Hello,

We guard office buildings and shopping centres at night, and we are short of people. We want an indoor robot that patrols a mapped route by itself, rides the lifts and records video. By day it should earn its keep as an advertising screen. We would put 50 a year into service.

It will run on stone floors and carpet at 1.2 m/s, up ramps of 1 in 12 and over lift sills of 10 mm. It must work for 7 hours, then be full again within 8 on the 29.2 V, 8 A chargers that we already own. To share a lift with people it has to turn on the spot inside a 650 mm circle. It may be 500 mm wide, 1.4 m high and 75 kg at most.

With its full load it must stop within 0.6 m on a level floor. It must never roll over the edge of a stair, and a push of 50 N at a height of 1.1 m must not knock it over. It needs an emergency stop to ISO 13850 within reach of a standing person, and a guard must be able to push it aside with the power off.

The screen is portrait, shows at least a full A4 page, and hangs on standard VESA 100 holes so that we can replace it. Inside, the robot carries up to 25 kg of other equipment. This comes in a case up to 210 mm wide, 200 deep and 220 high, held by M6 screws on 160 x 140 mm, and it must go in without dismantling the robot. Later we would like other bodies on the same driving part.

A small sheet-metal shop with two fitters will build them. Parts and labour should stay under 9,000 euros a robot, and we have 20,000 euros for all the tooling.

Regards

# The design

**What the ramp and the lift ask**

I plan for 72 kg empty, so 97 kg or 952 N with the load. A ramp of 1 in 12 takes 952/12 = 79 N, and I allow 3% for carpet, 29 N. The tyres must push with about 108 N. Speeding up at 0.8 m/s² adds 78 N for a second and a half.

**Turning on the spot in a lift**

Two driven wheels steer by their difference in speed. With the axle at one end, the 650 mm circle leaves 325 mm ahead of it and a tyre's radius behind, 410 mm in all. Battery, computer and motor driver in line already take 180 + 110 + 97 = 387 mm, which leaves 23 mm for covers, camera and switches.

So the axle goes in the middle, with castors at both ends. Front and rear are arcs of 285 mm about the axle's middle. The edges of the display's flat pane reach furthest, to 288.5 mm, so the robot turns in 577 mm. Flat sides keep it to 452 mm wide.

**Keeping the tyres loaded**

If all wheels were fixed, the front castors on a 10 mm sill would lift the tyres about 5 mm off the floor. Sprung drive wheels follow the floor, but a spring that gives each tyre 165 N carries 47% of the empty robot and only 35% of the loaded one.

I use a rocker on each side instead. It carries the drive wheel 60 mm ahead of its pivot and a rear castor 97 mm behind it. The tyre gets about 97/157 = 62% of the pivot's load, a little more or less as the castor trails, plus the motor's weight, so the tyres bear nearly half of the total at any load, 435 of the 952 N when it is full. The pivot is only 41 mm high, so thrust changes the tyres' load by 41/157, a quarter of itself. Rubber pads stop the arm at 6° each way, which is 12 mm at the wheel against the line of the castors.

The arms are milled from 30 mm C45 bar. Each turns on a 16 mm stainless pin in two polymer bushes. The tyre stands 47 mm beside the arm, so they take a couple as well as the pivot's 240 N. The more loaded one sees 120 + 150 x 47/19 = 490 N, or 2.8 MPa.

**A motor beside the battery**

There are 80 mm between the battery's side and the wheel's inner face, too little for a geared motor with a brake. A gearless hub motor sits inside the wheel and leaves that room to the arm.

On the ramp each wheel needs 108 x 0.085/2 = 4.6 N m against 7 rated. Speeding up there takes 7.9 N m for a moment, against a peak of 15. The power is 108 x 1.2 = 130 W from two 200 W motors. Grip is sufficient at a friction of 186/(435 - 186 x 41/157) = 0.48, as thrust takes some load off the tyres.

A spring brake of 7 N m in each hub holds 165 N, twice the ramp's pull. A flat on the shaft, pressed by a screwed cap, takes the reaction torque.

**Sizing the battery**

Running takes an estimated 103 W, or 721 Wh a shift. Lead-acid at 35 Wh/kg, half discharged, would weigh about 40 kg and break the mass limit. A lithium iron phosphate pack of 25.6 V and 30 Ah holds 768 Wh in 6.8 kg and suits the 29.2 V chargers. It hangs through the bottom plate between the wheels, in a folded steel tray 32 mm above the floor.

**A frame that takes the push**

Covers strong enough to carry the column would need thick walls and dear tools, so a frame carries it. The 8 mm steel bottom plate keeps weight low and takes threads directly. Turned posts hold a 5 mm aluminium deck above it.

The column is four 20 mm aluminium profiles between folded sheet pans. A welded frame would need a jig and straightening. Here cross-holes drilled in the profiles set the height of every pan, which suits two fitters.

Four M8 bolts on 300 x 240 mm, two locating pins and one plug join the column to the drive unit, so another body can take its place. The payload sits on a 2 mm steel plate just above the deck, where it helps stability.

Without ballast a push of about 40 N at 1.1 m would rock the column back on the arms' pivots, 10 N short of the need. So a 6 kg piece of 80 x 40 mm steel bar is screwed to the column's floor, right above the front castors. It belongs to the column, and another body need not carry it.

**Covers for fifty robots a year**

An injection mould for a cover 948 mm high would by itself exceed the tooling money. Printing such covers is slow and leaves many joints. I choose pressure-formed ABS. Front and rear shells share one tool, whose flat takes the display in front and the service hatch behind. The sides lean in by 1.5° so that parts release. Formed walls vary, so the screws of shells and skirts float 1.1 mm each way.

The band above the scanner needs screw bosses, which forming cannot give. It is printed in three pieces and painted.

**Seeing floor, people and stairs**

A lidar looks out through a 27 mm slit, with walls behind it that leave about 265° free. A depth camera in the skirt and a second sensor above the display watch the floor ahead. Ultrasonic sensors find glass.

Infrared drop sensors sit 95 mm ahead of the trailing front castors' contact. The robot runs at 1.2 m/s only while floor is seen ahead, otherwise at 0.4 m/s. From there the brakes need 47 mm, plus 20 mm while they close.

**Stop circuit, cables and access**

The stop button opens two channels to a safety relay. One output drops the motor contactor, the other the driver's enable, and the brakes close. A locking handle at the rear draws both brakes off by cable, with no power.

The navigation computer's supply runs left of the battery, its data lines right. Each motor lead has a slack loop for the arm's swing.

Assembly starts at the bottom plate: tray, arms, motors, electronics, battery, then deck and skirts. The drive unit can then be tested alone, with a test plug that closes the stop circuit. The column is built on the bench, lowered onto the pins and covered.

Fuses, payload and battery are reached through the rear hatch. Wheels and castors come off from below.

**Against the brief**

- Patrol, lifts and video: not shown. Scanner, cameras and recorder are in, but the route software and a link to call the lifts are still to be worked out.
- Size: met. It is 452 mm wide, 1,228 mm high over the stop button, and turns in 577 mm.
- Mass: not shown yet. The planned 72 kg with the ballast are only 3 kg under the limit, and a larger pack would add to them. The parts' masses are to be added up, then confirmed on the scales.
- Speed and ramp: met by the torque above. 1.2 m/s is 135 rpm.
- Running time: 730 usable Wh/103 W = 7.1 h, a thin margin, to be tested with the ballast in. That counts 16 W for the wheels. Fully loaded on carpet they take at least 29 x 1.2 = 35 W, which leaves 730/122 = 6.0 h. Missed there: the pack must grow to 122 x 7 = 854 usable Wh, or the draw must fall.
- Charging: left on without its wheels' 16 W, the robot takes 3.2 A of the 8. The other 4.8 A refill 28.5 Ah in 6 h, or the 33.4 Ah of a pack with 854 usable Wh in 7 h. Met.
- Stopping: 165 N on 97 kg gives 0.42 m, plus 0.06 m while the brakes close, 0.48 m in all if the tyres grip. Braking shifts load from them to the front castors, so the friction needed must first be worked out, then the stop tested.
- Sills: to be tested. From a standstill with full load the front castors would ask about 220 N without the ballast, a friction of 220/(435 - 220 x 41/157) = 0.58. The ballast lies 25 mm ahead of their contact and puts another 59 x 240/215 = 66 N on them. At 0.93 of that they ask 220 + 61 = 281 N, a friction of 281/(435 - 281 x 41/157) = 0.78. Even on dry stone it may stall when it creeps. So it must back off and take a sill at a run, at a speed to be found by test.
- Stairs: missed. At 45° to an edge the drop sensors lead a castor by less than 60 mm of travel, and a stop takes 67 mm. Backwards they lead by only 127 - 85 = 42 mm. So stairs must also be barred in the map. A further drop sensor must go outboard of each front castor and behind each rear one; their places and the creep speed are to be worked out for every angle of approach, and then tested with the speed limits active.
- Push: without ballast about 40 N from the front would rock the column back onto the arm pads. That is the price of the rocker. The ballast raises this to 40 + 59 x 240/1,059 = 53 N, a thin margin, and makes sills harder. A stronger push still rocks it. With the rear castors turned inward, the leaning robot's weight lies about 118 mm ahead of their contact, so it falls at 706 x 118/1,100 = 76 N. But the column meets the pads swinging, which this sum leaves out. The 50 N are to be tested.
- Emergency stop and pushing by hand: provided. The button's top, 1,228 mm above the floor, is within a standing person's reach. The stop circuit is to be tested to the standard.
- Screen: met. The picture is 243 x 432 mm, on VESA 100.
- Payload: met for 25 kg. The case passes an opening 248 mm wide with 244 mm free below the shelf's nuts. It must come out before the battery can.
- Other bodies: met by the bolted joint and single plug.
- Cost and tooling: not costed. The shared shell tool, the flat and folded sheet parts and the bought hub motors serve both. Quotes must be held against the 9,000 and 20,000 euros before release.

The model below still lacks the extra drop sensors. We will release no robot until they are in, the open points above are settled and it has passed every test named above.

design.py (build123d, millimetres) builds the pieces and their assembly, and ends with product, the parts list, where each made piece names the folder of its shop programs. Its other words: bodies: what moves as one, the first standing still; joins: how the copies of a body hold; joints: a tree, each at 0 in the pose drawn; holds_by: the pair that keeps a setting, or hand, or load; stops: copies that meet at the end of a range; rolls: how it runs on the floor; cables: drawn only; order: each copy with the way it comes from, and how far; show: about six seconds of the product at work; along: threaded on before the wire is fixed; carries: the load of its use; yearly: how many are made in a year; spec: the ratings, loads, sizes and flows of such a product; drives: what moves each axis; tools: tool points with their payload. Part 1 of 4:

FILE: design.py
"""Security patrol and signage robot: a two-wheeled drive unit under a column with a portrait display."""

import math
from functools import cache

from build123d import *


# ---------------------------------------------------------------- sizes: outside
WIDTH, LENGTH, HEIGHT = 452, 570, 1201
NOSE_R = LENGTH / 2  # front and rear are arcs about the middle of the axle
CORNER_R = 60
SIDE_DRAFT = 1.5  # the flat sides lean in from the seam, for the forming tools
WALL = 3
SEAM = 1  # gap between covers
BOND = 0.05  # glue line
TOP_CURL, FOOT_CURL = 12, 9  # radii of the covers' turned-in edges
CURL_END = 0.5  # a curl turns in by 45 degrees, and is trimmed this far past its radius
SKIRT_Z, SLIT_Z, BAND_Z, SHELL_Z = 25, 197, 224, 253
BASE_TOP = SHELL_Z - SEAM
BAND_SPLIT = 34.5  # degrees from the front to the band's seams
BAND_LIP, BAND_LIP_END = 22, -25
BAND_SCREWS = [(101, -251)]
SIDE_BAND_SCREWS = [(181, -201), (210, -60)]
SONAR_D, SONAR_Z, SIDE_SONAR_Y = 12, 237, -120

DISPLAY_Z = 632
PICTURE_W, PICTURE_H = 243, 432  # 19.5 inch, 16:9
PICTURE_MARGIN, PANE_T = 1.5, 4  # one clear pane lies over both
BEZEL_W, BEZEL_H, BEZEL_T, BEZEL_R = 293, 478, 1.5, 5
RECESS_Y, RECESS_H, RAMP, RAMP_ROOT = 243, 486, 22, 6  # floor's distance from the middle and its height; slope of its two ramps and their root radius
WINDOW_W, WINDOW_H, WINDOW_R = 262, 450, 6
MONITOR_W, MONITOR_H, MONITOR_T, SCREEN_T, MONITOR_BACK = 280, 466, 36, 4.5, -197
VESA = 100  # VESA MIS-D 100, M4
MONITOR_PORTS = [(-30, 180), (30, 180)]
HOOD_W, HOOD_TOP, HOOD_TILT = 65, 903, 20
NOTCH_W, NOTCH_TOP = 71, 907
TOF_W, TOF_D, TOF_T, TOF_PITCH, TOF_SEAT = 56, 24, 10, 66, 8  # downward depth sensor
EYE_Z, EYE_D, LENS_DROP, LENS_D = 954, 25, 4, 14
EYE_SEAT, EYE_PITCH = 18, 28  # camera board behind the nose, and its holes
DEPTH_Z, DEPTH_W, DEPTH_H, DEPTH_T, DEPTH_FACE = 58, 90, 25, 25, -282
DEPTH_PITCH = 45  # two M3 in the depth camera's back
DEPTH_OPTICS = [(-32, 8), (-11, 12), (21, 9), (33, 7)]  # place across, diameter
OVAL_W, OVAL_H = 94, 28
LIDAR_Y, LIDAR_D, LIDAR_H = -205, 70, 41
LIDAR_SCREW_R = 27
COLLAR_T, COLLAR_WING = 3, (76, -150)
SLIT_FLOOR_Z, SLIT_FLOOR_T = 193, 3
LIGHT_X, LIGHT_Y, LIGHT_L, LIGHT_W = 196, -120, 110, 6
LIGHT_BODY, LIGHT_PITCH = (14, 130, 7), 120
VEE_APEX, VEE_ANGLE, VEE_L, VEE_T = -160, 36.5, 268, 1.5  # walls behind the lidar's field
VEE_FLANGE, VEE_SCREWS = (200, 19), [(-75, -12), (75, -12)]

# The rear and the top
HATCH_T, HATCH_HOLE = 2, (248, 440)
HATCH_BREAK = 0.3  # rim and vent slots are broken by this much on both faces
HATCH_SCREWS = [(x, z) for x in (-136, 136) for z in (-200, 200)]
HATCH_VENTS = [(x, z) for x in (-50, 50) for z in range(-180, -99, 10)]
FAN_Z, SPEAKER_Z, POD_D, POD_T, POD_ANGLE = 1100, 940, 88, 12, 10
VENT_W, VENT_SLOTS = 5, [(-20, 32), (-10, 50), (0, 54), (10, 50), (20, 32)]  # place across, length
FAN, FAN_T, FAN_PITCH, FAN_BORE = 60, 25, 50, 57
SPEAKER, SPEAKER_PITCH = 66, 53
CAP_INSET, CAP_T, DISH_INSET, DISH_DEEP = 8.8, 2.9, 45, 12
CAP_SCREWS = [(x, y) for x in (-125, 125) for y in (-150, 150)]
STOP_Y, STOP_HOLE, STOP_DISC, LEGEND_T = 160, 22.3, 60, 0.5  # 22 mm control, IEC 60947-5-1
ANTENNAS, ANTENNA_HOLE = [(-80, -40), (80, -40)], 12.5
CONTACT_X, CONTACT_Z, CONTACT_W, CONTACT_H, CONTACT_T, CONTACT_PITCH = 42, 140, 20, 55, 4, 34
CONTACT_FACE, CONTACT_SINK = 282, 9.2
NUT_T, RING_T, RING_REACH = 3.2, 0.75, 17
SLEEVE_D, SLEEVE_FLANGE = 7, (10, 2)  # a nut clamps the lead's ring, this sleeve and the contact, with no plastic between them
BEACON_Z, BEACON_D, BEACON_FLANGE = 156, 12, 18  # receiver for the dock's infrared beam
REAR_SONAR_ANGLE, REAR_SONAR_Z = 20, 205
PANEL_Y, PANEL_W, PANEL_H, PANEL_T, PANEL_FOOT = 262, 164, 138, 3, 26
CONTACT_SEAT = CONTACT_FACE - CONTACT_T - PANEL_Y - PANEL_T
PANEL_SCREWS = [(x, 246) for x in (-70, -31, 31, 70)]
SWITCH_Z, SWITCH_WINDOW = 205, (150, 56)
MAIN_SWITCH_X, RELEASE_X, RESET_X, CHARGE_X = -46, -9, 19, 50
MAIN_GRIP, RELEASE_GRIP, RELEASE_PULL = (8, 30, 15), (6, 36, 19), 12  # upright bars with a finger's room on both sides: width, length, height
BLOCK_T, BLOCK_SCREWS = 4, [(x, z) for x in (-70, 70) for z in (120, 164)]

# ---------------------------------------------------------------- sizes: drive unit
PLATE_Z, PLATE_T, PLATE_INSET = 94, 8, 8
PLATE_TOP = PLATE_Z + PLATE_T
WHEEL_D, WHEEL_W, TRACK = 170, 50, 360
AXLE_Z, SHAFT_D, SHAFT_FLAT, SHAFT_BORE = WHEEL_D / 2, 20, 8, 11
ARM_X, ARM_T = 133, 30
HUB_GAP = TRACK / 2 - WHEEL_W / 2 - ARM_X - ARM_T / 2  # from the arm's face to the wheel's
# Each swing arm is a rocker, with a drive wheel ahead of its pivot and a rear castor behind it. So the tyres keep nearly half of the weight at any load,
# and the low pivot lets thrust change that by only a quarter of itself. The front castors are fast to the bottom plate.
PIVOT_Y, PIVOT_Z, PIN_D, BUSH_D, BUSH_FLANGE, BOSS_R = 60, 41, 16, 18, 24, 16
SWING = 6  # degrees each way: the wheel rises or falls 12 mm against the line of the castors
FRONT_CASTOR, REAR_CASTOR = (99, -181), (ARM_X, 157)  # as far out as their sweep allows, 3 clear of the skirt
CASTOR_D, CASTOR_W, CASTOR_TREAD, CASTOR_TRAIL, CASTOR_STEM, CASTOR_STEM_L = 75, 62, 21.5, 26, 12, 12
SADDLE_W, CLAMP_GAP, CLAMP_PITCH, AXLE_CAP_T = 56, 0.5, 36, 10
PAD_Y, PAD_D, PAD_T = -66, 12, 3  # the arm's nose lands on a pad above the plate, the axle cap on one below it
NOSE_Y, NOSE_Z, ARM_TOP = -78, 118.3, 132
TAIL_END, TAIL_T, ARM_FILLET = REAR_CASTOR[1] + 16, 16, 8
ARM_POCKET = (-20, 90, 114, 14, 6)  # from, to, height, width, depth of the lightening pocket in each face
PIVOT_BLOCK = (30, 40, PLATE_Z - PIVOT_Z + 14)
PIVOT_BLOCK_X = ARM_X - ARM_T / 2 - 1.2 - PIVOT_BLOCK[0] / 2  # a bush's flange and 0.2 of play lie between block and arm
PIVOT_BLOCK_SCREWS = [(x, y) for x in (-8.8, 5.2) for y in (-12, 12)]
PIN_PLAY, PIN_HEAD, CLIP_GROOVE, CLIP_T = 0.04, (22, 3), 12, 1.3  # groove for an E-clip DIN 6799 - 12
PIN_GRIP = ARM_T + 2.4 + PIVOT_BLOCK[0]
PIN_L = PIN_GRIP + 4.6
TAP_DEEP = 15  # full thread in blind M6 holes
BAY_Y, ARM_SLOT, LEAD_NOTCH_X = 93, (35, -42, 190), 104  # openings for each wheel, for its arm (width, from, to) and for its lead
LEAD_HOLE, LEAD_HOLE_D = (102, -101), 18  # a motor's plug passes the hole
FRONT_NOTCH, REAR_NOTCH = (56, -273), (88, 262)  # cables pass the plate's rim

BATTERY, BATTERY_PLUG, BATTERY_DATA = (150, 180, 170), (-22, 66), (40, 66)
BATTERY_GRIP = (100, 84, 34, 20, 10)  # hollow in the lid, and the width and thickness of the handle across it
BATTERY_PAD_T, BATTERY_PAD_FITTED = 6, 4  # the clamp squeezes both foam pads by a third
TRAY_Z, TRAY_T, TRAY_PLAY, TRAY_FLANGE, TRAY_L, TRAY_LIP = 32, 2, 2, 101, 170, (100, 28)
TRAY_X = BATTERY[0] / 2 + TRAY_PLAY + TRAY_T / 2  # middle of the tray's walls
BATTERY_Z = TRAY_Z + TRAY_T + BATTERY_PAD_FITTED
CLAMP_W, CLAMP_Z = 64, BATTERY_Z + BATTERY[2] + BATTERY_PAD_FITTED
BATTERY_PAD = (130, 60)
BUFFER, BUFFER_T, BUFFER_Z = (80, 16), 1.5, 51  # slick strips that leave the battery 0.5 of play a side
TRAY_BOLT_X, TRAY_BOLT_Y, CLAMP_BOLT_Y = 92, 70, 20
BATTERY_WAY = (2 * TRAY_FLANGE + 8, BATTERY[1] + 12)  # clamp and battery lift out through the deck and the floor tray
FUSE_WAY, FUSE_WAY_Y = (250, 114), 175  # room for an arm, from the hatch down to fuses and plugs

DECK_Z, DECK_T, DECK_INSET = 245, 5, 4.5
DECK_TOP = DECK_Z + DECK_T
DECK_POST_D, DECK_POSTS = 20, [(-28, -114), (28, -114), (-186, 184), (186, 184)]
UNIT_BOLTS = [(x, y) for x in (-150, 150) for y in (-120, 120)]  # four M8 on 300 x 240 join the two units
DECK_BUSH_D, DECK_BUSH_L, DECK_BUSH_PRESS, DECK_BUSH_FLANGE = 12, 4.7, 0.05, (18, 6)
DOWELS, DOWEL_D, DOWEL_L, DOWEL_CONE, DOWEL_PLAY = [(-150, -10), (150, -10)], 14, 16, (3, 5), 0.4
DOWEL_SHANK_D, DOWEL_SHANK_L, DOWEL_PRESS = 10, 4.7, 0.04
TRUNK, TRUNK_D, TRUNK_PITCH = (142, 40), 23, 26
LIDAR_SHELF_Z, LIDAR_SHELF_T, LIDAR_SHELF_END = 175, 3, -128
LIDAR_Z = LIDAR_SHELF_Z + LIDAR_SHELF_T
SHELF_POST_D, SHELF_POSTS = 14, [(-100, -226), (100, -226), (-182, -155), (182, -155)]
FLOOR_STANDOFFS, FLOOR_RESTS = [(-172, -60), (-90, -137), (90, -137), (172, -60)], [(-55, -255), (55, -255)]  # the rests take no screw from above
SHELF_WING = (40, 100)
DEPTH_BRACKET_W, DEPTH_BRACKET_T, DEPTH_BRACKET_SCREWS = 64, 3, [(-20, -240), (20, -240)]
DROP_SENSORS, DROP_PITCH = [(-62, -250), (62, -250), (-48, 258), (48, 258)], 30

TAB_INSET, TAB_H, TAB_DEEP, TAB_BACK, TAB_FRONT, TAB_LEAD = 17, 15, 10, 44, 20, 2  # bonded tabs hold the front covers, screwed blocks the rear ones
FLOAT_HOLE = 6.2  # every cover screw has 1.1 of float each way under its flange
SKIRT_TAB_ANGLE, TAB_ANGLE, SIDE_TAB_Y = 24, 38, 120
STRIP_W, STRIP_T, STRIP_X = 30, 3, WIDTH / 2 - WALL - 0.45  # lap strips behind the side seams
SKIRT_STRIP, SHELL_STRIP = (35, 185), (262, 1180)

E_TRAY, E_TRAY_Y, E_TRAY_T, E_TRAY_RISE = (300, 108), 180, 2, 40
E_TRAY_POSTS = [(x, y) for x in (-92, 92) for y in (134, 226)]
BOARD_T, BOARD_Z, BOARD_EDGE, BOARD_CORNER = 1.6, PLATE_TOP + E_TRAY_RISE + 10, 6, 2
POWER_BOARD, POWER_AT = (150, 100), (-68, E_TRAY_Y)
POWER_PLUGS = {"battery": (54, -34), "switch": (-2, -28), "contactor": (-28, -28), "drive": (-54, -34), "converter": (-56, 38), "trunk": (-40, 38),
               "safety": (-24, 38), "precharge": (-68, -22), "io": (14.5, 38), "socket": (34, 38), "dock": (56, 38)}
MAIN_FUSE, FUSE_PEG_D = (26, -24), 2.4  # holder for an ATO blade fuse
IO_BOARD, IO_AT = (120, 100), (80, E_TRAY_Y)
IO_PLUGS = {"left light": (-42, -42), "right light": (-30, -42), "left drop": (-15, -42), "right drop": (2, -42), "driver": (19, -42), "battery": (36, -42), "host": (46, -20),
            "power": (-38, 42), "beacon": (-20, 42), "left rear drop": (-7, 42), "right rear drop": (6, 42), "left rear sonar": (21, 42), "right rear sonar": (37, 42),
            "imu": (-24, 31), "left sonar": (-8, 31), "front sonar": (8, 31), "right sonar": (24, 31), "safety": (39, 31)}
LIGHT_BOARD, LIGHT_PLUG = (12, 130), 48

# Cased units: (length, width, height), place, turn about z, sockets on top as (x, y). Each has two ears for M4 screws.
EAR_L, EAR_T, SOCKET = 12, 2.5, (12, 9, 4)
SHELF_Z = 660
COMPUTER = (140, 110, 40), (0, -195, PLATE_TOP), 0, {"supply": (-58, 40), "lidar": (0, 44), "camera": (58, -40), "io": (58, 14), "lan": (58, 40)}
CONVERTER = (56, 62, 30), (-142, -142, PLATE_TOP), 90, {"in": (16, -18), "out": (-16, -10)}
DRIVER = (130, 97, 31), (0, 150, PLATE_TOP), 0, {"left": (-56, -39), "supply": (-34, -39), "enable": (12, -39), "bus": (34, -39), "right": (56, -39)}
CONTACTOR = (46, 40, 55), (-174, 134, PLATE_TOP), 90, {"in": (-14, -13), "out": (-14, 13), "coil": (14, -10), "mirror": (14, 10)}
SAFETY_RELAY = (50, 35, 60), (174, 134, PLATE_TOP), 90, {"loop": (-17, -11), "state": (0, -11), "reset": (17, -11), "release": (-17, 0), "supply": (17, 0), "enable": (-17, 11), "coil": (0, 11), "mirror": (17, 11)}
IMU = (30, 30, 12), (0, 0, CLAMP_Z + TRAY_T), 0, {"bus": (0, 6)}
JUNCTION = (220, 46, 32), (0, 14, SHELF_Z), 0, {"recorder": (-96, 10), "router": (-96, -12), "left fan": (-72, 0), "display": (-30, -12), "player": (-4, -12),
                                                 "stop": (20, 10), "right fan": (46, 0), "vision": (72, 10), "amplifier": (72, -12), "trunk": (98, 0)}
RECORDER = (150, 110, 40), (-78, 138, SHELF_Z), 0, {"supply": (-18, -40), "lan": (40, -40)}
VISION = (110, 100, 50), (96, 140, SHELF_Z), 0, {"supply": (-24, -38), "lan": (-42, -16), "camera": (0, 0), "sensor": (24, 0)}
ROUTER = (90, 70, 28), (-105, -80, SHELF_Z), 0, {"supply": (9, 22), "base": (9, 0), "recorder": (34, 22), "vision": (34, 6), "player": (34, -16), "left": (-32, 0), "right": (-14, -16)}
PLAYER = (80, 70, 25), (12, -80, SHELF_Z), 0, {"supply": (-16, 22), "lan": (-28, -16), "video": (18, -10), "sound": (28, 14)}
AMPLIFIER = (56, 60, 22), (122, -80, SHELF_Z), 0, {"supply": (-14, 20), "sound": (-18, 0), "left": (0, -16), "right": (18, 10)}
BASE_UNITS = [COMPUTER, CONVERTER, DRIVER, CONTACTOR, SAFETY_RELAY]
SHELF_UNITS = [JUNCTION, RECORDER, VISION, ROUTER, PLAYER, AMPLIFIER]

# ---------------------------------------------------------------- sizes: upper frame
PROFILE, UPRIGHT_X, UPRIGHT_Y = 20, 190, 115  # 20 series profile, slot 6
GROOVE, PROFILE_CORE = [(3.1, 0), (3.1, 1.6), (5.5, 1.6), (5.5, 3.6), (2.6, 6.5)], 4.2
INNER_X = UPRIGHT_X - PROFILE / 2
UPRIGHTS = [(x, y) for x in (-UPRIGHT_X, UPRIGHT_X) for y in (-UPRIGHT_Y, UPRIGHT_Y)]
FLANGE_L = 270
FLOOR_T, FLOOR_R, FLOOR_FLANGE, FLOOR_SCREWS = 3, 235, 56, (22, 44)
RIB_T, RIB_FLANGE, RIB_SCREW, RIB_LEVELS, RIB_WINDOW = 2, 30, 18, (338, 990), (250, 468)
LIP_L, LIP_R, LIP_RELIEF, LIP_PLAY = 190, 20, 3, 0.5  # lips of ribs and shelf back the shells' sides; the seam strips ride up on their round corners
LIP_X = STRIP_X - STRIP_T - LIP_PLAY
SHELF_END, SHELF_FRONT = 200, 124  # battery and load pass between the hatch's sill and the shelf
LOAD_PLATE, LOAD_PLATE_T, LOAD_SCREWS = (242, 208), 2, [(x, y) for x in (-113, 113) for y in (-70, 70)]
LOAD_NUTS = [(x, y) for x in (-80, 80) for y in (-70, 70)]  # four M6 on 160 x 140 hold the payload
BALLAST, BALLAST_Y = (245, 80, 40), -180  # 6 kg above the front castors, so that a push of 50 N doesn't rock the column back
BALLAST_SCREWS, BALLAST_WEB, BALLAST_SINK = [(x, y) for x in (-100, 100) for y in (-200, -160)], 8, 11  # steel left under the sunk heads, and the width of their bores
HARNESS_HOLES, HARNESS_D = [(-TRUNK[0], TRUNK[1]), TRUNK], 20
TOP_PLATE_T, STOP_WAY_D, ANTENNA_WAY_D = 3, 48, 26
TOP_PLATE_Z = HEIGHT - DISH_DEEP - 3 - TOP_PLATE_T
DISH_Z = TOP_PLATE_Z + TOP_PLATE_T + CAP_T
BRACKET_H, BRACKET_T, BRACKET_LEG, BRACKET_SCREW = 160, 3, 160, 60
FRAME_LEVELS = [DECK_TOP + z for z in FLOOR_SCREWS] + [z - RIB_SCREW for z in (RIB_LEVELS[0], SHELF_Z, RIB_LEVELS[1])]  # holes in the uprights set every height
BRACKET_LEVELS, FRAME_HOLE = [DISPLAY_Z - BRACKET_SCREW, DISPLAY_Z + BRACKET_SCREW], 5.3

CLEAR = {3: 3.4, 4: 4.5, 5: 5.5, 6: 6.6, 8: 9}  # clearance holes
INSERT_D, INSERT_L = 5, 8  # heat-set insert M4
CLINCH_D, STANDOFF_D = {4: 5.4, 5: 6.4, 6: 8.7}, 4.2  # holes for clinch nuts, and for clinch standoffs M3

UP, DOWN, RIGHT, FRONT, BACK = (Rot(*a) for a in [(0, 0, 0), (180, 0, 0), (0, 90, 0), (90, 0, 0), (-90, 0, 0)])  # where a piece's z points
REAR = Rot(0, 0, 180)
ON, UNDER = (Align.CENTER, Align.CENTER, Align.MIN), (Align.CENTER, Align.CENTER, Align.MAX)
SIDES = (-1, 1)


# ---------------------------------------------------------------- shared features
def slope(degrees):
    return math.tan(math.radians(degrees))


def both_sides(*points):
    return [(side * x, y) for x, y in points for side in SIDES]


def flat(place):
    return place.position.X, place.position.Y


def square(pitch):
    return [(x * pitch / 2, y * pitch / 2) for x in SIDES for y in SIDES]


def holes(d, points):
    """Round holes in the open sketch."""
    with Locations(*points):
        Circle(d / 2, mode=Mode.SUBTRACT)


def window(w, h, r, *points):
    with Locations(*(points or [(0, 0)])):
        RectangleRounded(w, h, r, mode=Mode.SUBTRACT)


def bores(d, depth, places):
    """Holes in the open part, from each place along its z."""
    with Locations(*places):
        Cylinder(d / 2, depth, align=ON, mode=Mode.SUBTRACT)


def block(x, y, z, mode=Mode.ADD):
    """A box between two limits on each axis."""
    with Locations((sum(x) / 2, sum(y) / 2, sum(z) / 2)):
        Box(*(abs(b - a) for a, b in (x, y, z)), mode=mode)


def turned(*outline, mode=Mode.ADD):
    """A body of revolution about z, from (radius, z) corners."""
    with BuildSketch(Plane.XZ) as section:
        with BuildLine():
            Polyline(*outline, close=True)
        make_face()
    revolve(section.sketch, axis=Axis.Z, mode=mode)


def folded(t, *corners):
    """Section of sheet along the corners of its middle line: square bends, inside radius t."""
    line = [Vector(*c) for c in corners]
    normals = [Vector(0, 0, 1).cross(b - a).normalized() for a, b in zip(line, line[1:])]
    shifts = [normals[0], *(a + b for a, b in zip(normals, normals[1:])), normals[-1]]
    with BuildSketch() as section:
        with BuildLine():
            Polyline(*[p + n * t / 2 for p, n in zip(line, shifts)], *[p - n * t / 2 for p, n in zip(line, shifts)][::-1], close=True)
        make_face()
        for corner, shift, a, b in zip(line[1:], shifts[1:], normals, normals[1:]):
            inward = shift * (a.cross(b).Z * t / 2)
            fillet(section.vertices().sort_by_distance(corner + inward)[0], t)
            fillet(section.vertices().sort_by_distance(corner - inward)[0], 2 * t)
    return section.sketch


@cache
def plan(inset=0, corner=None, front=False):
    """The robot's outline from above, drawn in by inset. For a front half, the sides run on straight past the seam."""
    half, lean = WIDTH / 2 - inset, LENGTH * slope(SIDE_DRAFT)
    side = [(half - lean, -LENGTH), *([(half + lean, LENGTH)] if front else [(half, 0), (half - lean, LENGTH)])]
    with BuildSketch() as outline:
        Circle(NOSE_R - inset)
        Polygon(*side, *[(-x, y) for x, y in reversed(side)], align=None, mode=Mode.INTERSECT)
        fillet([v for v in outline.vertices() if abs(v.X) > half / 2 and abs(v.Y) > 1], corner or CORNER_R - inset)
    return outline.sketch


def prism(inset, bottom, top, mode=Mode.ADD, front=True):
    extrude(Pos(0, 0, bottom) * plan(inset, front=front), top - bottom, dir=(0, 0, 1), mode=mode)


def on_nose(angle, inset, z):
    """A place inside the front arc, its -y toward the skin."""
    return Rot(0, 0, angle) * Pos(0, inset - NOSE_R, z)


def on_side(side, y, inset, z):
    """A place inside a flat side, its -y toward the skin."""
    return Pos(side * (WIDTH / 2 - abs(y) * slope(SIDE_DRAFT)), y, z) * Rot(0, 0, side * (90 + math.copysign(SIDE_DRAFT, y))) * Pos(0, inset, 0)


def tabs_on(z, angle, turn=UP, hanging=False):
    return [turn * on_nose(side * angle, TAB_INSET, z) * Rot(0, 180 * hanging, 0) for side in SIDES]


def shell_tabs(turn):
    """(place, thickness of the plate that it is screwed to)"""
    ribs = tabs_on(RIB_LEVELS[0] - RIB_T, TAB_ANGLE, turn, True) + tabs_on(RIB_LEVELS[1], TAB_ANGLE, turn)
    return [(p, RIB_T) for p in ribs] + [(p, TOP_PLATE_T) for p in tabs_on(TOP_PLATE_Z, TAB_ANGLE, turn, True)]


TABS = [(p, PLATE_T) for p in tabs_on(PLATE_TOP, SKIRT_TAB_ANGLE)] + [(p, LIDAR_SHELF_T) for p in tabs_on(LIDAR_Z, TAB_ANGLE)] + shell_tabs(UP)
SIDE_TABS = [(on_side(side, -SIDE_TAB_Y, TAB_INSET, PLATE_TOP), PLATE_T) for side in SIDES]
COVER_BLOCKS = ([(on_side(side, SIDE_TAB_Y, TAB_INSET, PLATE_TOP), PLATE_T) for side in SIDES] + [(p, PLATE_T) for p in tabs_on(PLATE_TOP, SKIRT_TAB_ANGLE, REAR)]
                + [(p, DECK_T) for p in tabs_on(DECK_Z, SKIRT_TAB_ANGLE, REAR, True)] + shell_tabs(REAR))
FIXINGS = TABS + SIDE_TABS + COVER_BLOCKS
REAR_SCREWS = [p * Pos(0, -TAB_INSET, TAB_H / 2) * FRONT for p, _ in COVER_BLOCKS]  # on the skin, z outward: six in the skirt, six in the shell
REAR_SONARS = [REAR * on_nose(-side * REAR_SONAR_ANGLE, 0, REAR_SONAR_Z) * FRONT for side in SIDES]


def rear_holes(d, places, bottom):
    """(diameter, place on the skin) of holes square to a rear cover whose lower edge is at bottom."""
    return [(d, Pos(0, 0, -bottom) * REAR * p) for p in places]


REAR_SKIRT_HOLES = rear_holes(FLOAT_HOLE, REAR_SCREWS[:6], SKIRT_Z) + rear_holes(SONAR_D + 0.3, REAR_SONARS, SKIRT_Z)
REAR_SHELL_HOLES = rear_holes(FLOAT_HOLE, REAR_SCREWS[6:], SHELL_Z)


def drilled(spots):
    for d, place in spots:
        bores(d, WALL + 2, [place * Pos(0, 0, 1) * DOWN])


# ---------------------------------------------------------------- formed covers
@cache
def skin(inset, height, top=0, foot=0, run_on=45):
    """Solid body of a cover from z = 0 to height, and on into the scrap. An end curls in with the radius top or foot, or stays straight."""
    def knee(radius):
        return CURL_END + radius * math.sin(math.radians(45)) - (radius - inset) * slope(22.5) if radius else 0

    with BuildPart() as body:
        prism(inset, knee(foot) - run_on, height - knee(top) + run_on)
        for radius, end, z in ((top, -1, height - knee(top)), (foot, 0, knee(foot))):
            if radius:
                chamfer(body.edges().group_by(Axis.Z)[end], run_on)
                fillet(body.edges().filter_by_position(Axis.Z, z - 0.01, z + 0.01), radius - inset)
    return body.part


@cache
def shell_skin(inset):
    """Body of an upper shell, with the flat recess between its two ramps."""
    middle, run = DISPLAY_Z - SHELL_Z, 60
    with BuildPart() as body:
        add(skin(inset, HEIGHT - SHELL_Z, TOP_CURL))
        with BuildSketch(Plane.YZ) as recess:
            with Locations((-RECESS_Y, middle)):
                Polygon((0, -RECESS_H / 2), (0, RECESS_H / 2), (-run, RECESS_H / 2 + run * slope(RAMP)), (-run, -RECESS_H / 2 - run * slope(RAMP)), align=None)
            fillet(recess.vertices().group_by(Axis.X)[-1], RAMP_ROOT)
            if inset:
                offset(amount=inset)
        extrude(amount=WIDTH / 2, both=True, mode=Mode.SUBTRACT)
        if inset:
            fillet([e for e in body.edges().filter_by(GeomType.ELLIPSE) if RECESS_H / 2 < abs(e.center().Z - middle) < RECESS_H / 2 + run], 2)  # the sheet fills the ramps' corners
    return body.part


def half_cover(outside, inside, height, top=0, foot=0):
    """The half toward -y, trimmed at both ends and at the seam; a curl's feather edge is broken."""
    with BuildPart() as cover:
        add(outside)
        add(inside, mode=Mode.SUBTRACT)
        block((-WIDTH, WIDTH), (-LENGTH, -SEAM / 2), (0, height), Mode.INTERSECT)
        for radius, z in ((top, height), (foot, 0)):
            if radius:
                prism(radius * (1 - math.sqrt(0.5)) + CURL_END + WALL * math.sqrt(2) - 0.35, z - 1, z + 1, Mode.SUBTRACT)
    return cover.part


def cut_through(sketch):
    """Openings in the half toward -y, from a sketch of x and z."""
    extrude(Plane.XZ * sketch, LENGTH, mode=Mode.SUBTRACT)


def display_window():
    with BuildSketch() as opening:
        with Locations((0, DISPLAY_Z - SHELL_Z)):
            RectangleRounded(WINDOW_W, WINDOW_H, WINDOW_R)
            RectangleRounded(NOTCH_W, 2 * (NOTCH_TOP - DISPLAY_Z), WINDOW_R)
            with Locations((0, -WINDOW_H / 2)):
                Rectangle(WINDOW_W, WINDOW_H, align=(Align.CENTER, Align.MAX), mode=Mode.SUBTRACT)
        with Locations((0, EYE_Z - SHELL_Z)):
            Circle(EYE_D / 2)
    return opening.sketch


def make_front_shell():
    with BuildPart() as shell:
        add(half_cover(shell_skin(0), shell_skin(WALL), HEIGHT - SHELL_Z, TOP_CURL))
        cut_through(display_window())
    return shell.part


def hatch_opening():
    with BuildSketch() as opening:
        with Locations((0, DISPLAY_Z - SHELL_Z)):
            RectangleRounded(*HATCH_HOLE, 12)
            with Locations(*HATCH_SCREWS):
                Circle(CLEAR[4] / 2)
        middle = round(flat(on_nose(POD_ANGLE, 0, 0))[0])
        for across, length in VENT_SLOTS:
            with Locations(*both_sides((middle + across, FAN_Z - SHELL_Z), (middle + across, SPEAKER_Z - SHELL_Z))):
                SlotOverall(length, VENT_W, rotation=90)
    return opening.sketch


def make_rear_shell():
    """From the front shell's tool; its recess takes the service hatch"""
    with BuildPart() as shell:
        add(half_cover(shell_skin(0), shell_skin(WALL), HEIGHT - SHELL_Z, TOP_CURL))
        cut_through(hatch_opening())
        drilled(REAR_SHELL_HOLES)
    return shell.part


def camera_opening():
    with BuildSketch() as opening:
        with Locations((0, DEPTH_Z - SKIRT_Z)):
            SlotOverall(OVAL_W, OVAL_H)
    return opening.sketch


def make_front_skirt():
    form = (SLIT_Z - SKIRT_Z, TOP_CURL, FOOT_CURL)
    with BuildPart() as skirt:
        add(half_cover(skin(0, *form), skin(WALL, *form), *form))
        cut_through(camera_opening())
    return skirt.part


def panel_openings():
    with BuildSketch() as opening:
        with Locations(*both_sides((CONTACT_X, CONTACT_Z - SKIRT_Z))):
            RectangleRounded(CONTACT_W + 3, CONTACT_H + 3, 4)
        with Locations((0, SWITCH_Z - SKIRT_Z)):
            RectangleRounded(*SWITCH_WINDOW, 6)
        with Locations((0, BEACON_Z - SKIRT_Z)):
            Circle(BEACON_D / 2 + 2)
    return opening.sketch


def make_rear_skirt():
    """Full height up to the seam between the units"""
    form = (BASE_TOP - SKIRT_Z, 0, FOOT_CURL)
    with BuildPart() as skirt:
        add(half_cover(skin(0, *form), skin(WALL, *form), *form))
        cut_through(panel_openings())
        drilled(REAR_SKIRT_HOLES)
    return skirt.part


def dish(rise):
    """What lies above the cap's underside (rise 0) or its top face: a rim round a shallow dish."""
    shift = rise * slope(22.5)
    with BuildPart() as room:
        extrude(Pos(0, 0, rise) * plan(DISH_INSET + shift, CORNER_R - shift), 3 * DISH_DEEP)
        chamfer(room.edges().group_by(Axis.Z)[0], DISH_DEEP)
        block((-WIDTH, WIDTH), (-LENGTH, LENGTH), (DISH_DEEP + rise, 4 * DISH_DEEP))
    return room.part


def make_top_cap():
    """Lies flush inside the shells' curl; the stop button stands in its dish"""
    with BuildPart() as cap:
        prism(CAP_INSET, 0, DISH_DEEP + CAP_T, front=False)
        add(dish(0), mode=Mode.INTERSECT)
        add(dish(CAP_T), mode=Mode.SUBTRACT)
        with BuildSketch():
            for d, points in ((CLEAR[4], CAP_SCREWS), (ANTENNA_HOLE, ANTENNAS), (STOP_HOLE, [(0, STOP_Y)])):
                with Locations(*points):
                    Circle(d / 2)
        extrude(amount=CAP_T, mode=Mode.SUBTRACT)
    return cap.part


# ---------------------------------------------------------------- printed pieces
def band(first, last, screws, sonar):
    """The band above the slit between two angles from the front: wall, lower lip, and bosses that reach up to the deck."""
    boss = DECK_Z - BAND_Z
    with BuildPart() as piece:
        prism(0, 0, BASE_TOP - BAND_Z)
        chamfer(piece.edges().group_by(Axis.Z)[0], 1.5)
        prism(WALL, WALL, BASE_TOP - BAND_Z, Mode.SUBTRACT)
        prism(BAND_LIP, 0, WALL, Mode.SUBTRACT)
        block((WALL + 1 - WIDTH / 2, WIDTH / 2 - WALL - 1), (BAND_LIP_END, 0), (0, WALL), Mode.SUBTRACT)
        with BuildSketch():
            Polygon((0, 0), *(flat(on_nose(a, -LENGTH, 0)) for a in (first, (first + last) / 2, last)), align=None)
        extrude(amount=BASE_TOP, mode=Mode.INTERSECT)
        block((-WIDTH, WIDTH), (-SEAM / 2, 1), (0, BASE_TOP), Mode.SUBTRACT)
        with Locations(*[(x, y, WALL) for x, y in screws]):
            Cylinder(7, boss - WALL, align=ON)
        bores(INSERT_D, INSERT_L + 2, [Pos(x, y, boss) * DOWN for x, y in screws])
        bores(SONAR_D + 0.3, 2 * WALL, [Pos(0, 0, -BAND_Z) * sonar * Pos(0, 0, -WALL - 1)])
    return piece.part


SONARS = [on_side(-1, SIDE_SONAR_Y, 0, SONAR_Z) * FRONT, on_nose(0, 0, SONAR_Z) * FRONT, on_side(1, SIDE_SONAR_Y, 0, SONAR_Z) * FRONT]


def make_centre_band():
    return band(-BAND_SPLIT, BAND_SPLIT, both_sides(*BAND_SCREWS), SONARS[1])


def make_right_band():
    """Lies along x, as it is printed."""
    with BuildPart() as piece:
        add(Rot(0, 0, -90) * band(BAND_SPLIT + 0.1, 90, SIDE_BAND_SCREWS, SONARS[2]))
        split(bisect_by=Plane.YZ.offset(piece.part.bounding_box().min.X + 0.4))  # breaks the edge at the seam
    return piece.part


def make_left_band():
    with BuildPart() as piece:
        add(make_right_band())
        mirror(about=Plane.YZ, mode=Mode.REPLACE)
    return piece.part


def tab(curved):
    """Its back is bonded inside a cover, in a jig that holds it from the cover's outer face and trimmed edge; the face z = 0 is screwed to a plate"""
    back = TAB_INSET - WALL - BOND
    with BuildPart() as piece:
        with BuildSketch():
            Polygon((-TAB_BACK / 2, -back - curved), (TAB_BACK / 2, -back - curved), (TAB_BACK / 2, 5 - back), (TAB_FRONT / 2, TAB_DEEP), (-TAB_FRONT / 2, TAB_DEEP), (-TAB_BACK / 2, 5 - back), align=None)
            if curved:
                with Locations((0, NOSE_R - TAB_INSET)):
                    Circle(NOSE_R - WALL - BOND, mode=Mode.INTERSECT)
            holes(INSERT_D, [(0, 0)])
        extrude(amount=TAB_H)
        chamfer(piece.edges().group_by(Axis.Z)[-1].sort_by(Axis.Y)[0], 5)  # clears a curled edge
        chamfer(piece.edges().group_by(Axis.Z)[0].sort_by(Axis.Y)[-1], TAB_LEAD)  # rides up onto its plate
    return piece.part


def make_cover_tab():
    return tab(True)


def make_side_tab():
    return tab(False)


def make_cover_block():
    """The face z = 0 is screwed to a plate; a rear cover is screwed to its back from outside"""
    back = TAB_INSET - WALL
    with BuildPart() as piece:
        with BuildSketch():
            RectangleRounded(TAB_FRONT, 2 * TAB_DEEP, 3)
            Rectangle(TAB_FRONT, back, align=(Align.CENTER, Align.MAX))
            with Locations((0, NOSE_R - TAB_INSET)):
                Circle(NOSE_R - WALL, mode=Mode.INTERSECT)
            holes(INSERT_D, [(0, 0)])
        extrude(amount=TAB_H)
        bores(INSERT_D, INSERT_L + 1.5, [Pos(0, -back, TAB_H / 2) * BACK])
    return piece.part


def make_hatch_block():
    """Bonded behind the hatch's seat while a screw through its hole holds it in place"""
    with BuildPart() as piece:
        with BuildSketch():
            RectangleRounded(20, 36, 4)
            holes(INSERT_D, [(0, 0)])
        extrude(amount=10)
    return piece.part


HOOD_CEILING = Pos(0, -NOSE_R, HOOD_TOP - SHELL_Z) * Rot(-HOOD_TILT, 0, 0) * Pos(0, 22, 0)  # middle of the sensor's face, on the shell
HOOD_ORIGIN = Pos(0, -RECESS_Y, DISPLAY_Z + RECESS_H / 2 - SHELL_Z)


def make_sensor_hood():
    """Fills the notch above the display, flush with the skin; the sensor looks down through its sloping ceiling."""
    here = HOOD_ORIGIN.inverse()
    ceiling = here * HOOD_CEILING
    top = NOTCH_TOP - DISPLAY_Z - RECESS_H / 2
    with BuildPart() as flange:
        block((-NOTCH_W / 2 - 8, NOTCH_W / 2 + 8), (-50, WALL + 4), (top - 8, top + 12))
        add(here * shell_skin(WALL + BOND), mode=Mode.INTERSECT)
    with BuildPart() as cheeks:  # stand clear of the ramp, where the formed wall varies
        block((-NOTCH_W / 2 - 8, NOTCH_W / 2 + 8), (-50, WALL + 4), (1, top - 8))
        add(here * shell_skin(WALL + 0.5), mode=Mode.INTERSECT)
    with BuildPart() as pocket:
        block((-HOOD_W / 2, HOOD_W / 2), (-60, -WALL), (-5, top + 10))
        with Locations(ceiling):
            Box(2 * HOOD_W, 200, 50, align=ON, mode=Mode.SUBTRACT)
    with BuildPart() as hood:
        with BuildSketch(Plane.XZ.offset(-WALL - 4)):
            RectangleRounded(NOTCH_W - 0.6, 2 * top - 0.6, WINDOW_R)
        extrude(amount=60)
        block((-NOTCH_W, NOTCH_W), (-60, 10), (-top, 0.5), Mode.SUBTRACT)
        add(here * shell_skin(0), mode=Mode.INTERSECT)
        block((-NOTCH_W / 2 + 0.3, NOTCH_W / 2 - 0.3), (-WALL, WALL + 4), (-0.5, top - WINDOW_R))  # back wall
        add([flange.part, cheeks.part])
        add(pocket.part, mode=Mode.SUBTRACT)
        with Locations(ceiling * Pos(0, 0, -1)):
            Box(TOF_W + 0.6, TOF_D + 0.6, 30, align=ON, mode=Mode.SUBTRACT)
        with Locations(ceiling * Pos(0, 20, TOF_SEAT)):
            Box(2 * HOOD_W, 56, 30, align=ON, mode=Mode.SUBTRACT)  # seat for the sensor's ears
        bores(1.8, 6, [ceiling * Pos(side * TOF_PITCH / 2, 0, TOF_SEAT) * DOWN for side in SIDES])
    return hood.part


def make_camera_pod():
    """Bonded behind the shell, z outward: a spigot with the dimple round the lens, and the seat of the camera."""
    with BuildPart() as pod:
        with BuildSketch(Plane.XY.offset(-EYE_SEAT)):
            with Locations((0, -LENS_DROP / 2)):
                RectangleRounded(42, 44, 4)
        extrude(amount=EYE_SEAT)
        with Locations(Pos(0, 0, -NOSE_R) * FRONT):
            Cylinder(NOSE_R - WALL - BOND, 100, mode=Mode.INTERSECT)
        with Locations((0, 0, -0.3)):
            Cylinder(EYE_D / 2 - 0.25, 2 * WALL, align=UNDER)
        with BuildSketch(Plane.XY):
            Circle(EYE_D / 2 - 1)
        with BuildSketch(Plane.XY.offset(-5)):
            with Locations((0, -LENS_DROP)):
                Circle(LENS_D / 2 + 0.5)
        loft(mode=Mode.SUBTRACT)
        bores(LENS_D + 0.4, EYE_SEAT, [Pos(0, -LENS_DROP, -EYE_SEAT)])
        bores(1.8, 7, [Pos(x, y - LENS_DROP, -EYE_SEAT) for x, y in square(EYE_PITCH)[::3]])
    return pod.part


def make_vent_pod():
    """Bonded behind vent slots; its flat face z = 0 takes a fan or a loudspeaker"""
    with BuildPart() as pod:
        with BuildSketch():
            Circle(POD_D / 2)
            holes(FAN_BORE + 1, [(0, 0)])
        extrude(amount=POD_T + 1)
        with Locations(Pos(0, 0, POD_T + WALL + BOND - NOSE_R) * FRONT):
            Cylinder(NOSE_R - WALL - BOND, 2 * POD_D, mode=Mode.INTERSECT)
        bores(2.3, 8, [Pos(*p) for p in square(FAN_PITCH)] + [Rot(0, 0, 45) * Pos(*p) for p in square(SPEAKER_PITCH)])
    return pod.part


def make_lidar_collar():
    """A low fairing round the lidar that sweeps back to the slit's walls."""
    x, y = COLLAR_WING[0], COLLAR_WING[1] - LIDAR_Y
    back = VEE_APEX - LIDAR_Y - 5
    with BuildPart() as collar:
        with BuildSketch():
            Circle(LIDAR_D / 2 + 5)
            Polygon((-34, -21), (34, -21), (x, y), (x - 22, back + (x - 22) * slope(VEE_ANGLE)), (0, back), (22 - x, back + (x - 22) * slope(VEE_ANGLE)), (-x, y), align=None)
            holes(LIDAR_D + 2, [(0, 0)])
        extrude(amount=COLLAR_T)
    return collar.part


def make_light_bar():
    """Blue diffuser: its rib stands in a slot of the slit's floor, its body covers the LEDs."""
    w, l, h = LIGHT_BODY
    with BuildPart() as bar:
        with BuildSketch():
            RectangleRounded(w, l, 3)
        extrude(amount=-h)
        with BuildSketch():
            SlotOverall(LIGHT_L, LIGHT_W, rotation=90)
        extrude(amount=SLIT_FLOOR_T + 1)
        with Locations((0, 0, -h)):
            Box(w - 4, LIGHT_L, h - 2, align=ON, mode=Mode.SUBTRACT)
        bores(1.8, 5.8, [Pos(0, side * LIGHT_PITCH / 2, -h) for side in SIDES])
    return bar.part


def make_contact_block():
    """Insulates the charging contacts and lines the switches' window; z points rearward from the panel"""
    w, h = SWITCH_WINDOW
    well = (0, SWITCH_Z - CONTACT_Z)
    with BuildPart() as piece:
        with BuildSketch():
            with Locations((0, 34)):
                RectangleRounded(PANEL_W - 4, 128, 5)
        extrude(amount=BLOCK_T)
        with BuildSketch():
            with Locations(well):
                RectangleRounded(w + 6, h + 6, 9)
            with Locations(*[(x, z - CONTACT_Z) for x, z in BLOCK_SCREWS]):
                Circle(6)
        extrude(amount=20)
        with Locations(Pos(0, 0, -PANEL_Y - PANEL_T) * FRONT):
            Cylinder(NOSE_R - WALL - 0.6, 400, mode=Mode.INTERSECT)
        with BuildSketch():
            with Locations(*both_sides((CONTACT_X, 0))):
                RectangleRounded(CONTACT_W + 1, CONTACT_H + 1, 3.5)
        extrude(amount=CONTACT_SEAT)
        with BuildSketch():
            with Locations(well):
                RectangleRounded(w, h, 6)
        extrude(amount=30, mode=Mode.SUBTRACT)
        bores(SLEEVE_D + 0.5, CONTACT_SEAT, [Pos(*p) for p in both_sides((CONTACT_X, -CONTACT_PITCH / 2), (CONTACT_X, CONTACT_PITCH / 2))])
        bores(BEACON_FLANGE + 1, BLOCK_T, [Pos(0, BEACON_Z - CONTACT_Z)])
        bores(2.3, 12, [Pos(x, z - CONTACT_Z) for x, z in BLOCK_SCREWS])
    return piece.part


# ---------------------------------------------------------------- where tabs, units and boards are screwed
VEE_WALLS = [Pos(0, VEE_APEX, DECK_Z) * Rot(0, 0, side * VEE_ANGLE) * Pos(side * (VEE_L / 2 + 0.3), 0, 0) for side in SIDES]
PIVOT_BLOCK_HOLES = [(side * (PIVOT_BLOCK_X + x), PIVOT_Y + y) for side in SIDES for x, y in PIVOT_BLOCK_SCREWS]
TRAY_BOLTS = both_sides((TRAY_BOLT_X, -TRAY_BOLT_Y))
TRAY_SHARED = [(x, y) for x, y in PIVOT_BLOCK_HOLES if abs(x) < TRAY_FLANGE]  # these screws hold the tray's flange too
CLAMP_BOLTS = both_sides((TRAY_BOLT_X, -CLAMP_BOLT_Y), (TRAY_BOLT_X, CLAMP_BOLT_Y))
DROP_HOLES = [(x + side * DROP_PITCH / 2, y) for x, y in DROP_SENSORS for side in SIDES]
VEE_HOLES = [flat(wall * Pos(*p)) for wall in VEE_WALLS for p in VEE_SCREWS]
BAND_HOLES = both_sides(*BAND_SCREWS, *SIDE_BAND_SCREWS)
TRUNK_HOLES = [(TRUNK[0] + x, TRUNK[1] + y) for x, y in square(TRUNK_PITCH)]
LIDAR_HOLES = [flat(Rot(0, 0, a) * Pos(0, -LIDAR_SCREW_R)) for a in (0, 120, 240)]


def tab_holes(z):
    return [flat(p) for p, _ in FIXINGS if abs(p.position.Z - z) < 0.01]


def unit_place(unit):
    return Pos(*unit[1]) * Rot(0, 0, unit[2])


def ears(unit):
    length, width, _ = unit[0]
    return [(side * (length + EAR_L) / 2, side * max(width / 2 - 12, 0)) for side in SIDES]


def ear_holes(*units):
    return [flat(unit_place(unit) * Pos(*p)) for unit in units for p in ears(unit)]


def board_holes(size, at=(0, 0)):
    return [(at[0] + x * (size[0] / 2 - BOARD_EDGE), at[1] + y * (size[1] / 2 - BOARD_EDGE)) for x in SIDES for y in SIDES]


BOARD_HOLES = board_holes(POWER_BOARD, POWER_AT) + board_holes(IO_BOARD, IO_AT)


# ---------------------------------------------------------------- flat pieces
def make_bottom_plate():
    """Datum of the drive unit"""
    with BuildPart() as plate:
        with BuildSketch():
            add(plan(PLATE_INSET))
            window(2 * TRAY_X + 7, BATTERY[1] + 12, 4)
            slot, first, last = ARM_SLOT
            for side in SIDES:
                window(100, 2 * BAY_Y, 6, (side * (ARM_X + slot / 2 + 49), 0))
                window(slot, last - first, 6, (side * ARM_X, (first + last) / 2))
                window(60, BAY_Y - first, 4, (side * (ARM_X + 20), (BAY_Y + first) / 2))
                window(40, 36, 8, (side * (LEAD_NOTCH_X + 20), 0))  # the motor's lead rises with the wheel
            holes(22, both_sides(FRONT_NOTCH, REAR_NOTCH))
            holes(LEAD_HOLE_D, both_sides(LEAD_HOLE))
            with Locations(*tabs_on(0, TAB_ANGLE)):
                with Locations((0, -5)):
                    SlotOverall(22, 12, rotation=90, mode=Mode.SUBTRACT)  # a driver reaches the skirt's upper tabs
            holes(CLEAR[6], DECK_POSTS + SHELF_POSTS + PIVOT_BLOCK_HOLES)
            holes(FLOAT_HOLE, tab_holes(PLATE_TOP))
            holes(CLEAR[4], E_TRAY_POSTS)
            holes(CASTOR_STEM, both_sides(FRONT_CASTOR))
            holes(6, TRAY_BOLTS + CLAMP_BOLTS)
            holes(4, ear_holes(*BASE_UNITS) + PANEL_SCREWS + DEPTH_BRACKET_SCREWS)
            holes(3, DROP_HOLES)
        extrude(amount=PLATE_T)
    return plate.part


def make_top_deck():
    """Roof of the drive unit, open over the battery and over the fuses and plugs"""
    with BuildPart() as deck:
        with BuildSketch():
            add(plan(DECK_INSET))
            window(*BATTERY_WAY, 8)
            window(*FUSE_WAY, 16, (0, FUSE_WAY_Y))
            holes(TRUNK_D + 1, [TRUNK])
            holes(CLEAR[6], DECK_POSTS)
            holes(FLOAT_HOLE, tab_holes(DECK_Z))
            holes(CLEAR[4], BAND_HOLES)
            holes(7, LOAD_SCREWS + BALLAST_SCREWS)  # room for their tips
            holes(DECK_BUSH_D, UNIT_BOLTS)
            holes(DOWEL_SHANK_D, DOWELS)
            holes(3, VEE_HOLES + TRUNK_HOLES)
        extrude(amount=DECK_T)
    return deck.part

def make_lidar_shelf():
    """Two wings reach back under the ends of the slit's floor"""
    with BuildPart() as shelf:
        with BuildSketch():
            add(plan(PLATE_INSET))
            with Locations((0, LIDAR_SHELF_END)):
                Rectangle(WIDTH, LENGTH, align=(Align.CENTER, Align.MIN), mode=Mode.SUBTRACT)
            with Locations(*both_sides((FLOOR_STANDOFFS[-1][0] - 7, FLOOR_STANDOFFS[-1][1] + 10 - SHELF_WING[1] / 2))):
                RectangleRounded(*SHELF_WING, 8)
            holes(CLEAR[6], SHELF_POSTS)
            holes(FLOAT_HOLE, tab_holes(LIDAR_Z))
            holes(CLEAR[3], FLOOR_STANDOFFS + FLOOR_RESTS + [(x, y + LIDAR_Y) for x, y in LIDAR_HOLES])
        extrude(amount=LIDAR_SHELF_T)
    return shelf.part


def make_slit_floor():
    """Glossy black lid inside the front skirt's rim."""
    with BuildPart() as floor:
        with BuildSketch():
            add(plan(CAP_INSET))
            with Locations((0, VEE_APEX + 3)):
                Polygon((0, 0), (WIDTH, WIDTH * slope(VEE_ANGLE)), (WIDTH, LENGTH), (-WIDTH, LENGTH), (-WIDTH, WIDTH * slope(VEE_ANGLE)), align=None, mode=Mode.SUBTRACT)
            with Locations((0, -2)):
                Rectangle(WIDTH, LENGTH, align=(Align.CENTER, Align.MIN), mode=Mode.SUBTRACT)
            holes(LIDAR_D + 2, [(0, LIDAR_Y)])
            holes(CLEAR[3], FLOOR_STANDOFFS)
            with Locations(*both_sides((LIGHT_X, LIGHT_Y))):
                SlotOverall(LIGHT_L + 0.6, LIGHT_W + 0.6, rotation=90, mode=Mode.SUBTRACT)
        extrude(amount=SLIT_FLOOR_T)
    return floor.part


def make_electronics_tray():
    with BuildPart() as tray:
        with BuildSketch():
            with Locations((0, E_TRAY_Y)):
                RectangleRounded(*E_TRAY, 6)
            add(plan(PLATE_INSET - 1), mode=Mode.INTERSECT)
            window(90, 50, 8, POWER_AT)
            window(70, 44, 8, IO_AT)
            holes(CLEAR[4], E_TRAY_POSTS)
            holes(STANDOFF_D, BOARD_HOLES)
        extrude(amount=E_TRAY_T)
    return tray.part


def make_top_plate():
    """Ties the uprights' heads, carries the cap, and takes a blow on the stop button"""
    with BuildPart() as plate:
        with BuildSketch():
            add(plan(PLATE_INSET))
            holes(STOP_WAY_D, [(0, STOP_Y)])
            holes(ANTENNA_WAY_D, ANTENNAS)
            holes(CLEAR[5], UPRIGHTS)
            holes(FLOAT_HOLE, tab_holes(TOP_PLATE_Z))
            holes(CLINCH_D[4], CAP_SCREWS)
        extrude(amount=TOP_PLATE_T)
    return plate.part


def make_bezel():
    """Black frame behind the pane's edge; it is the pane's seat."""
    with BuildPart() as bezel:
        with BuildSketch():
            RectangleRounded(BEZEL_W, BEZEL_H, BEZEL_R)
            window(PICTURE_W + 2 * PICTURE_MARGIN, PICTURE_H + 2 * PICTURE_MARGIN, 1)
        extrude(amount=BEZEL_T)
    return bezel.part


def make_pane():
    """Bonded over the whole bezel with clear adhesive film, 7 clear of the screen."""
    with BuildPart() as pane:
        with BuildSketch():
            RectangleRounded(BEZEL_W, BEZEL_H, BEZEL_R)
        extrude(amount=PANE_T)
    return pane.part


def make_load_plate():
    """Covers the battery's way and carries the payload"""
    with BuildPart() as plate:
        with BuildSketch():
            RectangleRounded(*LOAD_PLATE, 8)
            holes(CLEAR[4], LOAD_SCREWS)
            holes(CLINCH_D[6], LOAD_NUTS)
            window(80, 26, 12, (0, 70))  # grip
        extrude(amount=LOAD_PLATE_T)
    return plate.part


def make_hatch():
    """Service hatch with the air inlet"""
    with BuildPart() as hatch:
        with BuildSketch():
            RectangleRounded(BEZEL_W, BEZEL_H - 2, BEZEL_R)
            holes(CLEAR[4], HATCH_SCREWS)
            with Locations(*HATCH_VENTS):
                SlotOverall(84, 4, mode=Mode.SUBTRACT)
        extrude(amount=HATCH_T)
    return hatch.part


def strip(bottom, top):
    with BuildPart() as piece:
        with BuildSketch():
            RectangleRounded(top - bottom, STRIP_W, 4)
        extrude(amount=STRIP_T)
    return piece.part


def make_shell_strip():
    return strip(*SHELL_STRIP)


def make_skirt_strip():
    return strip(*SKIRT_STRIP)


def make_battery_pad():
    with BuildPart() as pad:
        with BuildSketch():
            RectangleRounded(*BATTERY_PAD, 5)
        extrude(amount=BATTERY_PAD_T)
    return pad.part


def make_battery_buffer():
    with BuildPart() as buffer:
        with BuildSketch():
            RectangleRounded(*BUFFER, 3)
        extrude(amount=BUFFER_T)
    return buffer.part


def make_charging_contact():
    with BuildPart() as contact:
        with BuildSketch():
            RectangleRounded(CONTACT_W, CONTACT_H, 3)
        extrude(amount=CONTACT_T)
        with Locations(*[(0, side * CONTACT_PITCH / 2, CONTACT_T) for side in SIDES]):
            CounterSinkHole(CLEAR[4] / 2, CONTACT_SINK / 2, counter_sink_angle=90)  # ISO 10642 M4
    return contact.part


def board(size, points, d):
    with BuildPart() as piece:
        with BuildSketch():
            RectangleRounded(*size, BOARD_CORNER)
            holes(d, points)
        extrude(amount=BOARD_T)
    return piece.part


def make_power_board():
    with BuildPart() as piece:
        add(board(POWER_BOARD, board_holes(POWER_BOARD), 3.2))
        bores(FUSE_PEG_D, BOARD_T, [Pos(*MAIN_FUSE)])
    return piece.part


def make_io_board():
    return board(IO_BOARD, board_holes(IO_BOARD), 3.2)


def make_light_board():
    return board(LIGHT_BOARD, [(0, side * LIGHT_PITCH / 2) for side in SIDES], 2.7)


# ---------------------------------------------------------------- bent pieces
def make_battery_tray():
    """Hangs through the bottom plate; two lips keep the battery from sliding."""
    t, rim, end = TRAY_T, PLATE_TOP - TRAY_Z + TRAY_T / 2, BATTERY[1] / 2 + TRAY_PLAY + TRAY_T / 2
    with BuildPart() as tray:
        extrude(Plane.XZ * folded(t, (-TRAY_FLANGE, rim), (-TRAY_X, rim), (-TRAY_X, t / 2), (TRAY_X, t / 2), (TRAY_X, rim), (TRAY_FLANGE, rim)), TRAY_L / 2, both=True)
        extrude(Plane.YZ * folded(t, (-end, TRAY_LIP[1]), (-end, t / 2), (end, t / 2), (end, TRAY_LIP[1])), TRAY_LIP[0] / 2, both=True)
        bores(CLEAR[6], 2 * t, [Pos(x, y, rim - t) for x, y in TRAY_BOLTS + TRAY_SHARED + CLAMP_BOLTS])
    return tray.part


def make_battery_clamp():
    t, top = TRAY_T, CLAMP_Z - PLATE_TOP - TRAY_T / 2
    with BuildPart() as clamp:
        extrude(Plane.XZ * folded(t, (-TRAY_FLANGE, t / 2), (-TRAY_X, t / 2), (-TRAY_X, top), (TRAY_X, top), (TRAY_X, t / 2), (TRAY_FLANGE, t / 2)), CLAMP_W / 2, both=True)
        bores(CLEAR[6], t, [Pos(*p) for p in CLAMP_BOLTS])
        bores(4, t, [Pos(x, y, top - t / 2) for x, y in ear_holes(IMU)])
    return clamp.part


def make_slit_wall():
    """One wing of the wall behind the lidar; it hangs from the deck, and cables pass over its low ends."""
    t, low = VEE_T, SLIT_FLOOR_Z + SLIT_FLOOR_T + 1.5 - DECK_Z
    with BuildPart() as wall:
        extrude(Plane.YZ * folded(t, (-t / 2, low), (-t / 2, -t / 2), (-VEE_FLANGE[1], -t / 2)), VEE_FLANGE[0] / 2, both=True)
        block((-VEE_L / 2, VEE_L / 2), (-t, 0), (low, -12))
        bores(CLEAR[3], t, [Pos(x, y, -t) for x, y in VEE_SCREWS])
    return wall.part


def make_camera_bracket():
    """Hangs the depth camera from the bottom plate."""
    t, lens = DEPTH_BRACKET_T, DEPTH_Z - PLATE_Z
    with BuildPart() as bracket:
        extrude(Plane.YZ * folded(t, (t / 2, lens - 10), (t / 2, -t / 2), (26, -t / 2)), DEPTH_BRACKET_W / 2, both=True)
        bores(CLEAR[4], t, [Pos(x, y - DEPTH_FACE - DEPTH_T, -t) for x, y in DEPTH_BRACKET_SCREWS])
        bores(CLEAR[3], t, [Pos(side * DEPTH_PITCH / 2, 0, lens) * BACK for side in SIDES])
    return bracket.part


def make_switch_panel():
    t = PANEL_T
    at = lambda x, z: Pos(x, 0, z - PLATE_TOP) * BACK
    with BuildPart() as panel:
        extrude(Plane.YZ * folded(t, (t / 2, PANEL_H), (t / 2, t / 2), (-PANEL_FOOT, t / 2)), PANEL_W / 2, both=True)
        bores(CLEAR[4], t, [Pos(x, y - PANEL_Y) for x, y in PANEL_SCREWS])
        bores(CLEAR[3], t, [at(*p) for p in BLOCK_SCREWS])
        bores(22.3, t, [at(MAIN_SWITCH_X, SWITCH_Z)])
        bores(16.2, t, [at(x, SWITCH_Z) for x in (RELEASE_X, RESET_X, CHARGE_X)])
        bores(BEACON_D + 0.2, t, [at(0, BEACON_Z)])
        with BuildSketch(Plane.XZ):
            with Locations(*both_sides((CONTACT_X, CONTACT_Z - PLATE_TOP))):
                SlotOverall(CONTACT_PITCH + 18, 18, rotation=90)  # the contacts' nuts stand free of the steel
        extrude(amount=-t, mode=Mode.SUBTRACT)
    return panel.part


def channel(t, flange, screws, length=FLANGE_L):
    """A pan between the uprights, from z = 0 to t, with a flange down (negative) or up at each side."""
    x = INNER_X - t / 2
    extrude(Plane.XZ * folded(t, (-x, flange), (-x, t / 2), (x, t / 2), (x, flange)), length / 2, both=True)
    bores(CLINCH_D[5], 2 * INNER_X, [Pos(-INNER_X, y, z) * RIGHT for y in (-UPRIGHT_Y, UPRIGHT_Y) for z in screws])


def make_floor_tray():
    """Foot of the upper unit; it leaves both of the deck's openings free."""
    with BuildPart() as tray:
        channel(FLOOR_T, FLOOR_FLANGE, FLOOR_SCREWS)
        with BuildSketch():
            Circle(FLOOR_R)
            Rectangle(2 * (INNER_X - 3 * FLOOR_T), LENGTH, align=(Align.CENTER, Align.MAX), mode=Mode.INTERSECT)
        extrude(amount=FLOOR_T)
        with BuildSketch():
            RectangleRounded(*BATTERY_WAY, 8)
            with Locations((0, FUSE_WAY_Y)):
                RectangleRounded(*FUSE_WAY, 12)
            for d, points in ((CLEAR[8], UNIT_BOLTS), (4, LOAD_SCREWS + BALLAST_SCREWS), (DOWEL_D + DOWEL_PLAY, DOWELS[:1]), (14, DECK_POSTS[:2]), (52, [TRUNK])):
                with Locations(*points):
                    Circle(d / 2)
            with Locations(DOWELS[1]):
                SlotOverall(DOWEL_D + 2, DOWEL_D + DOWEL_PLAY)
        extrude(amount=FLOOR_T, mode=Mode.SUBTRACT)
    return tray.part
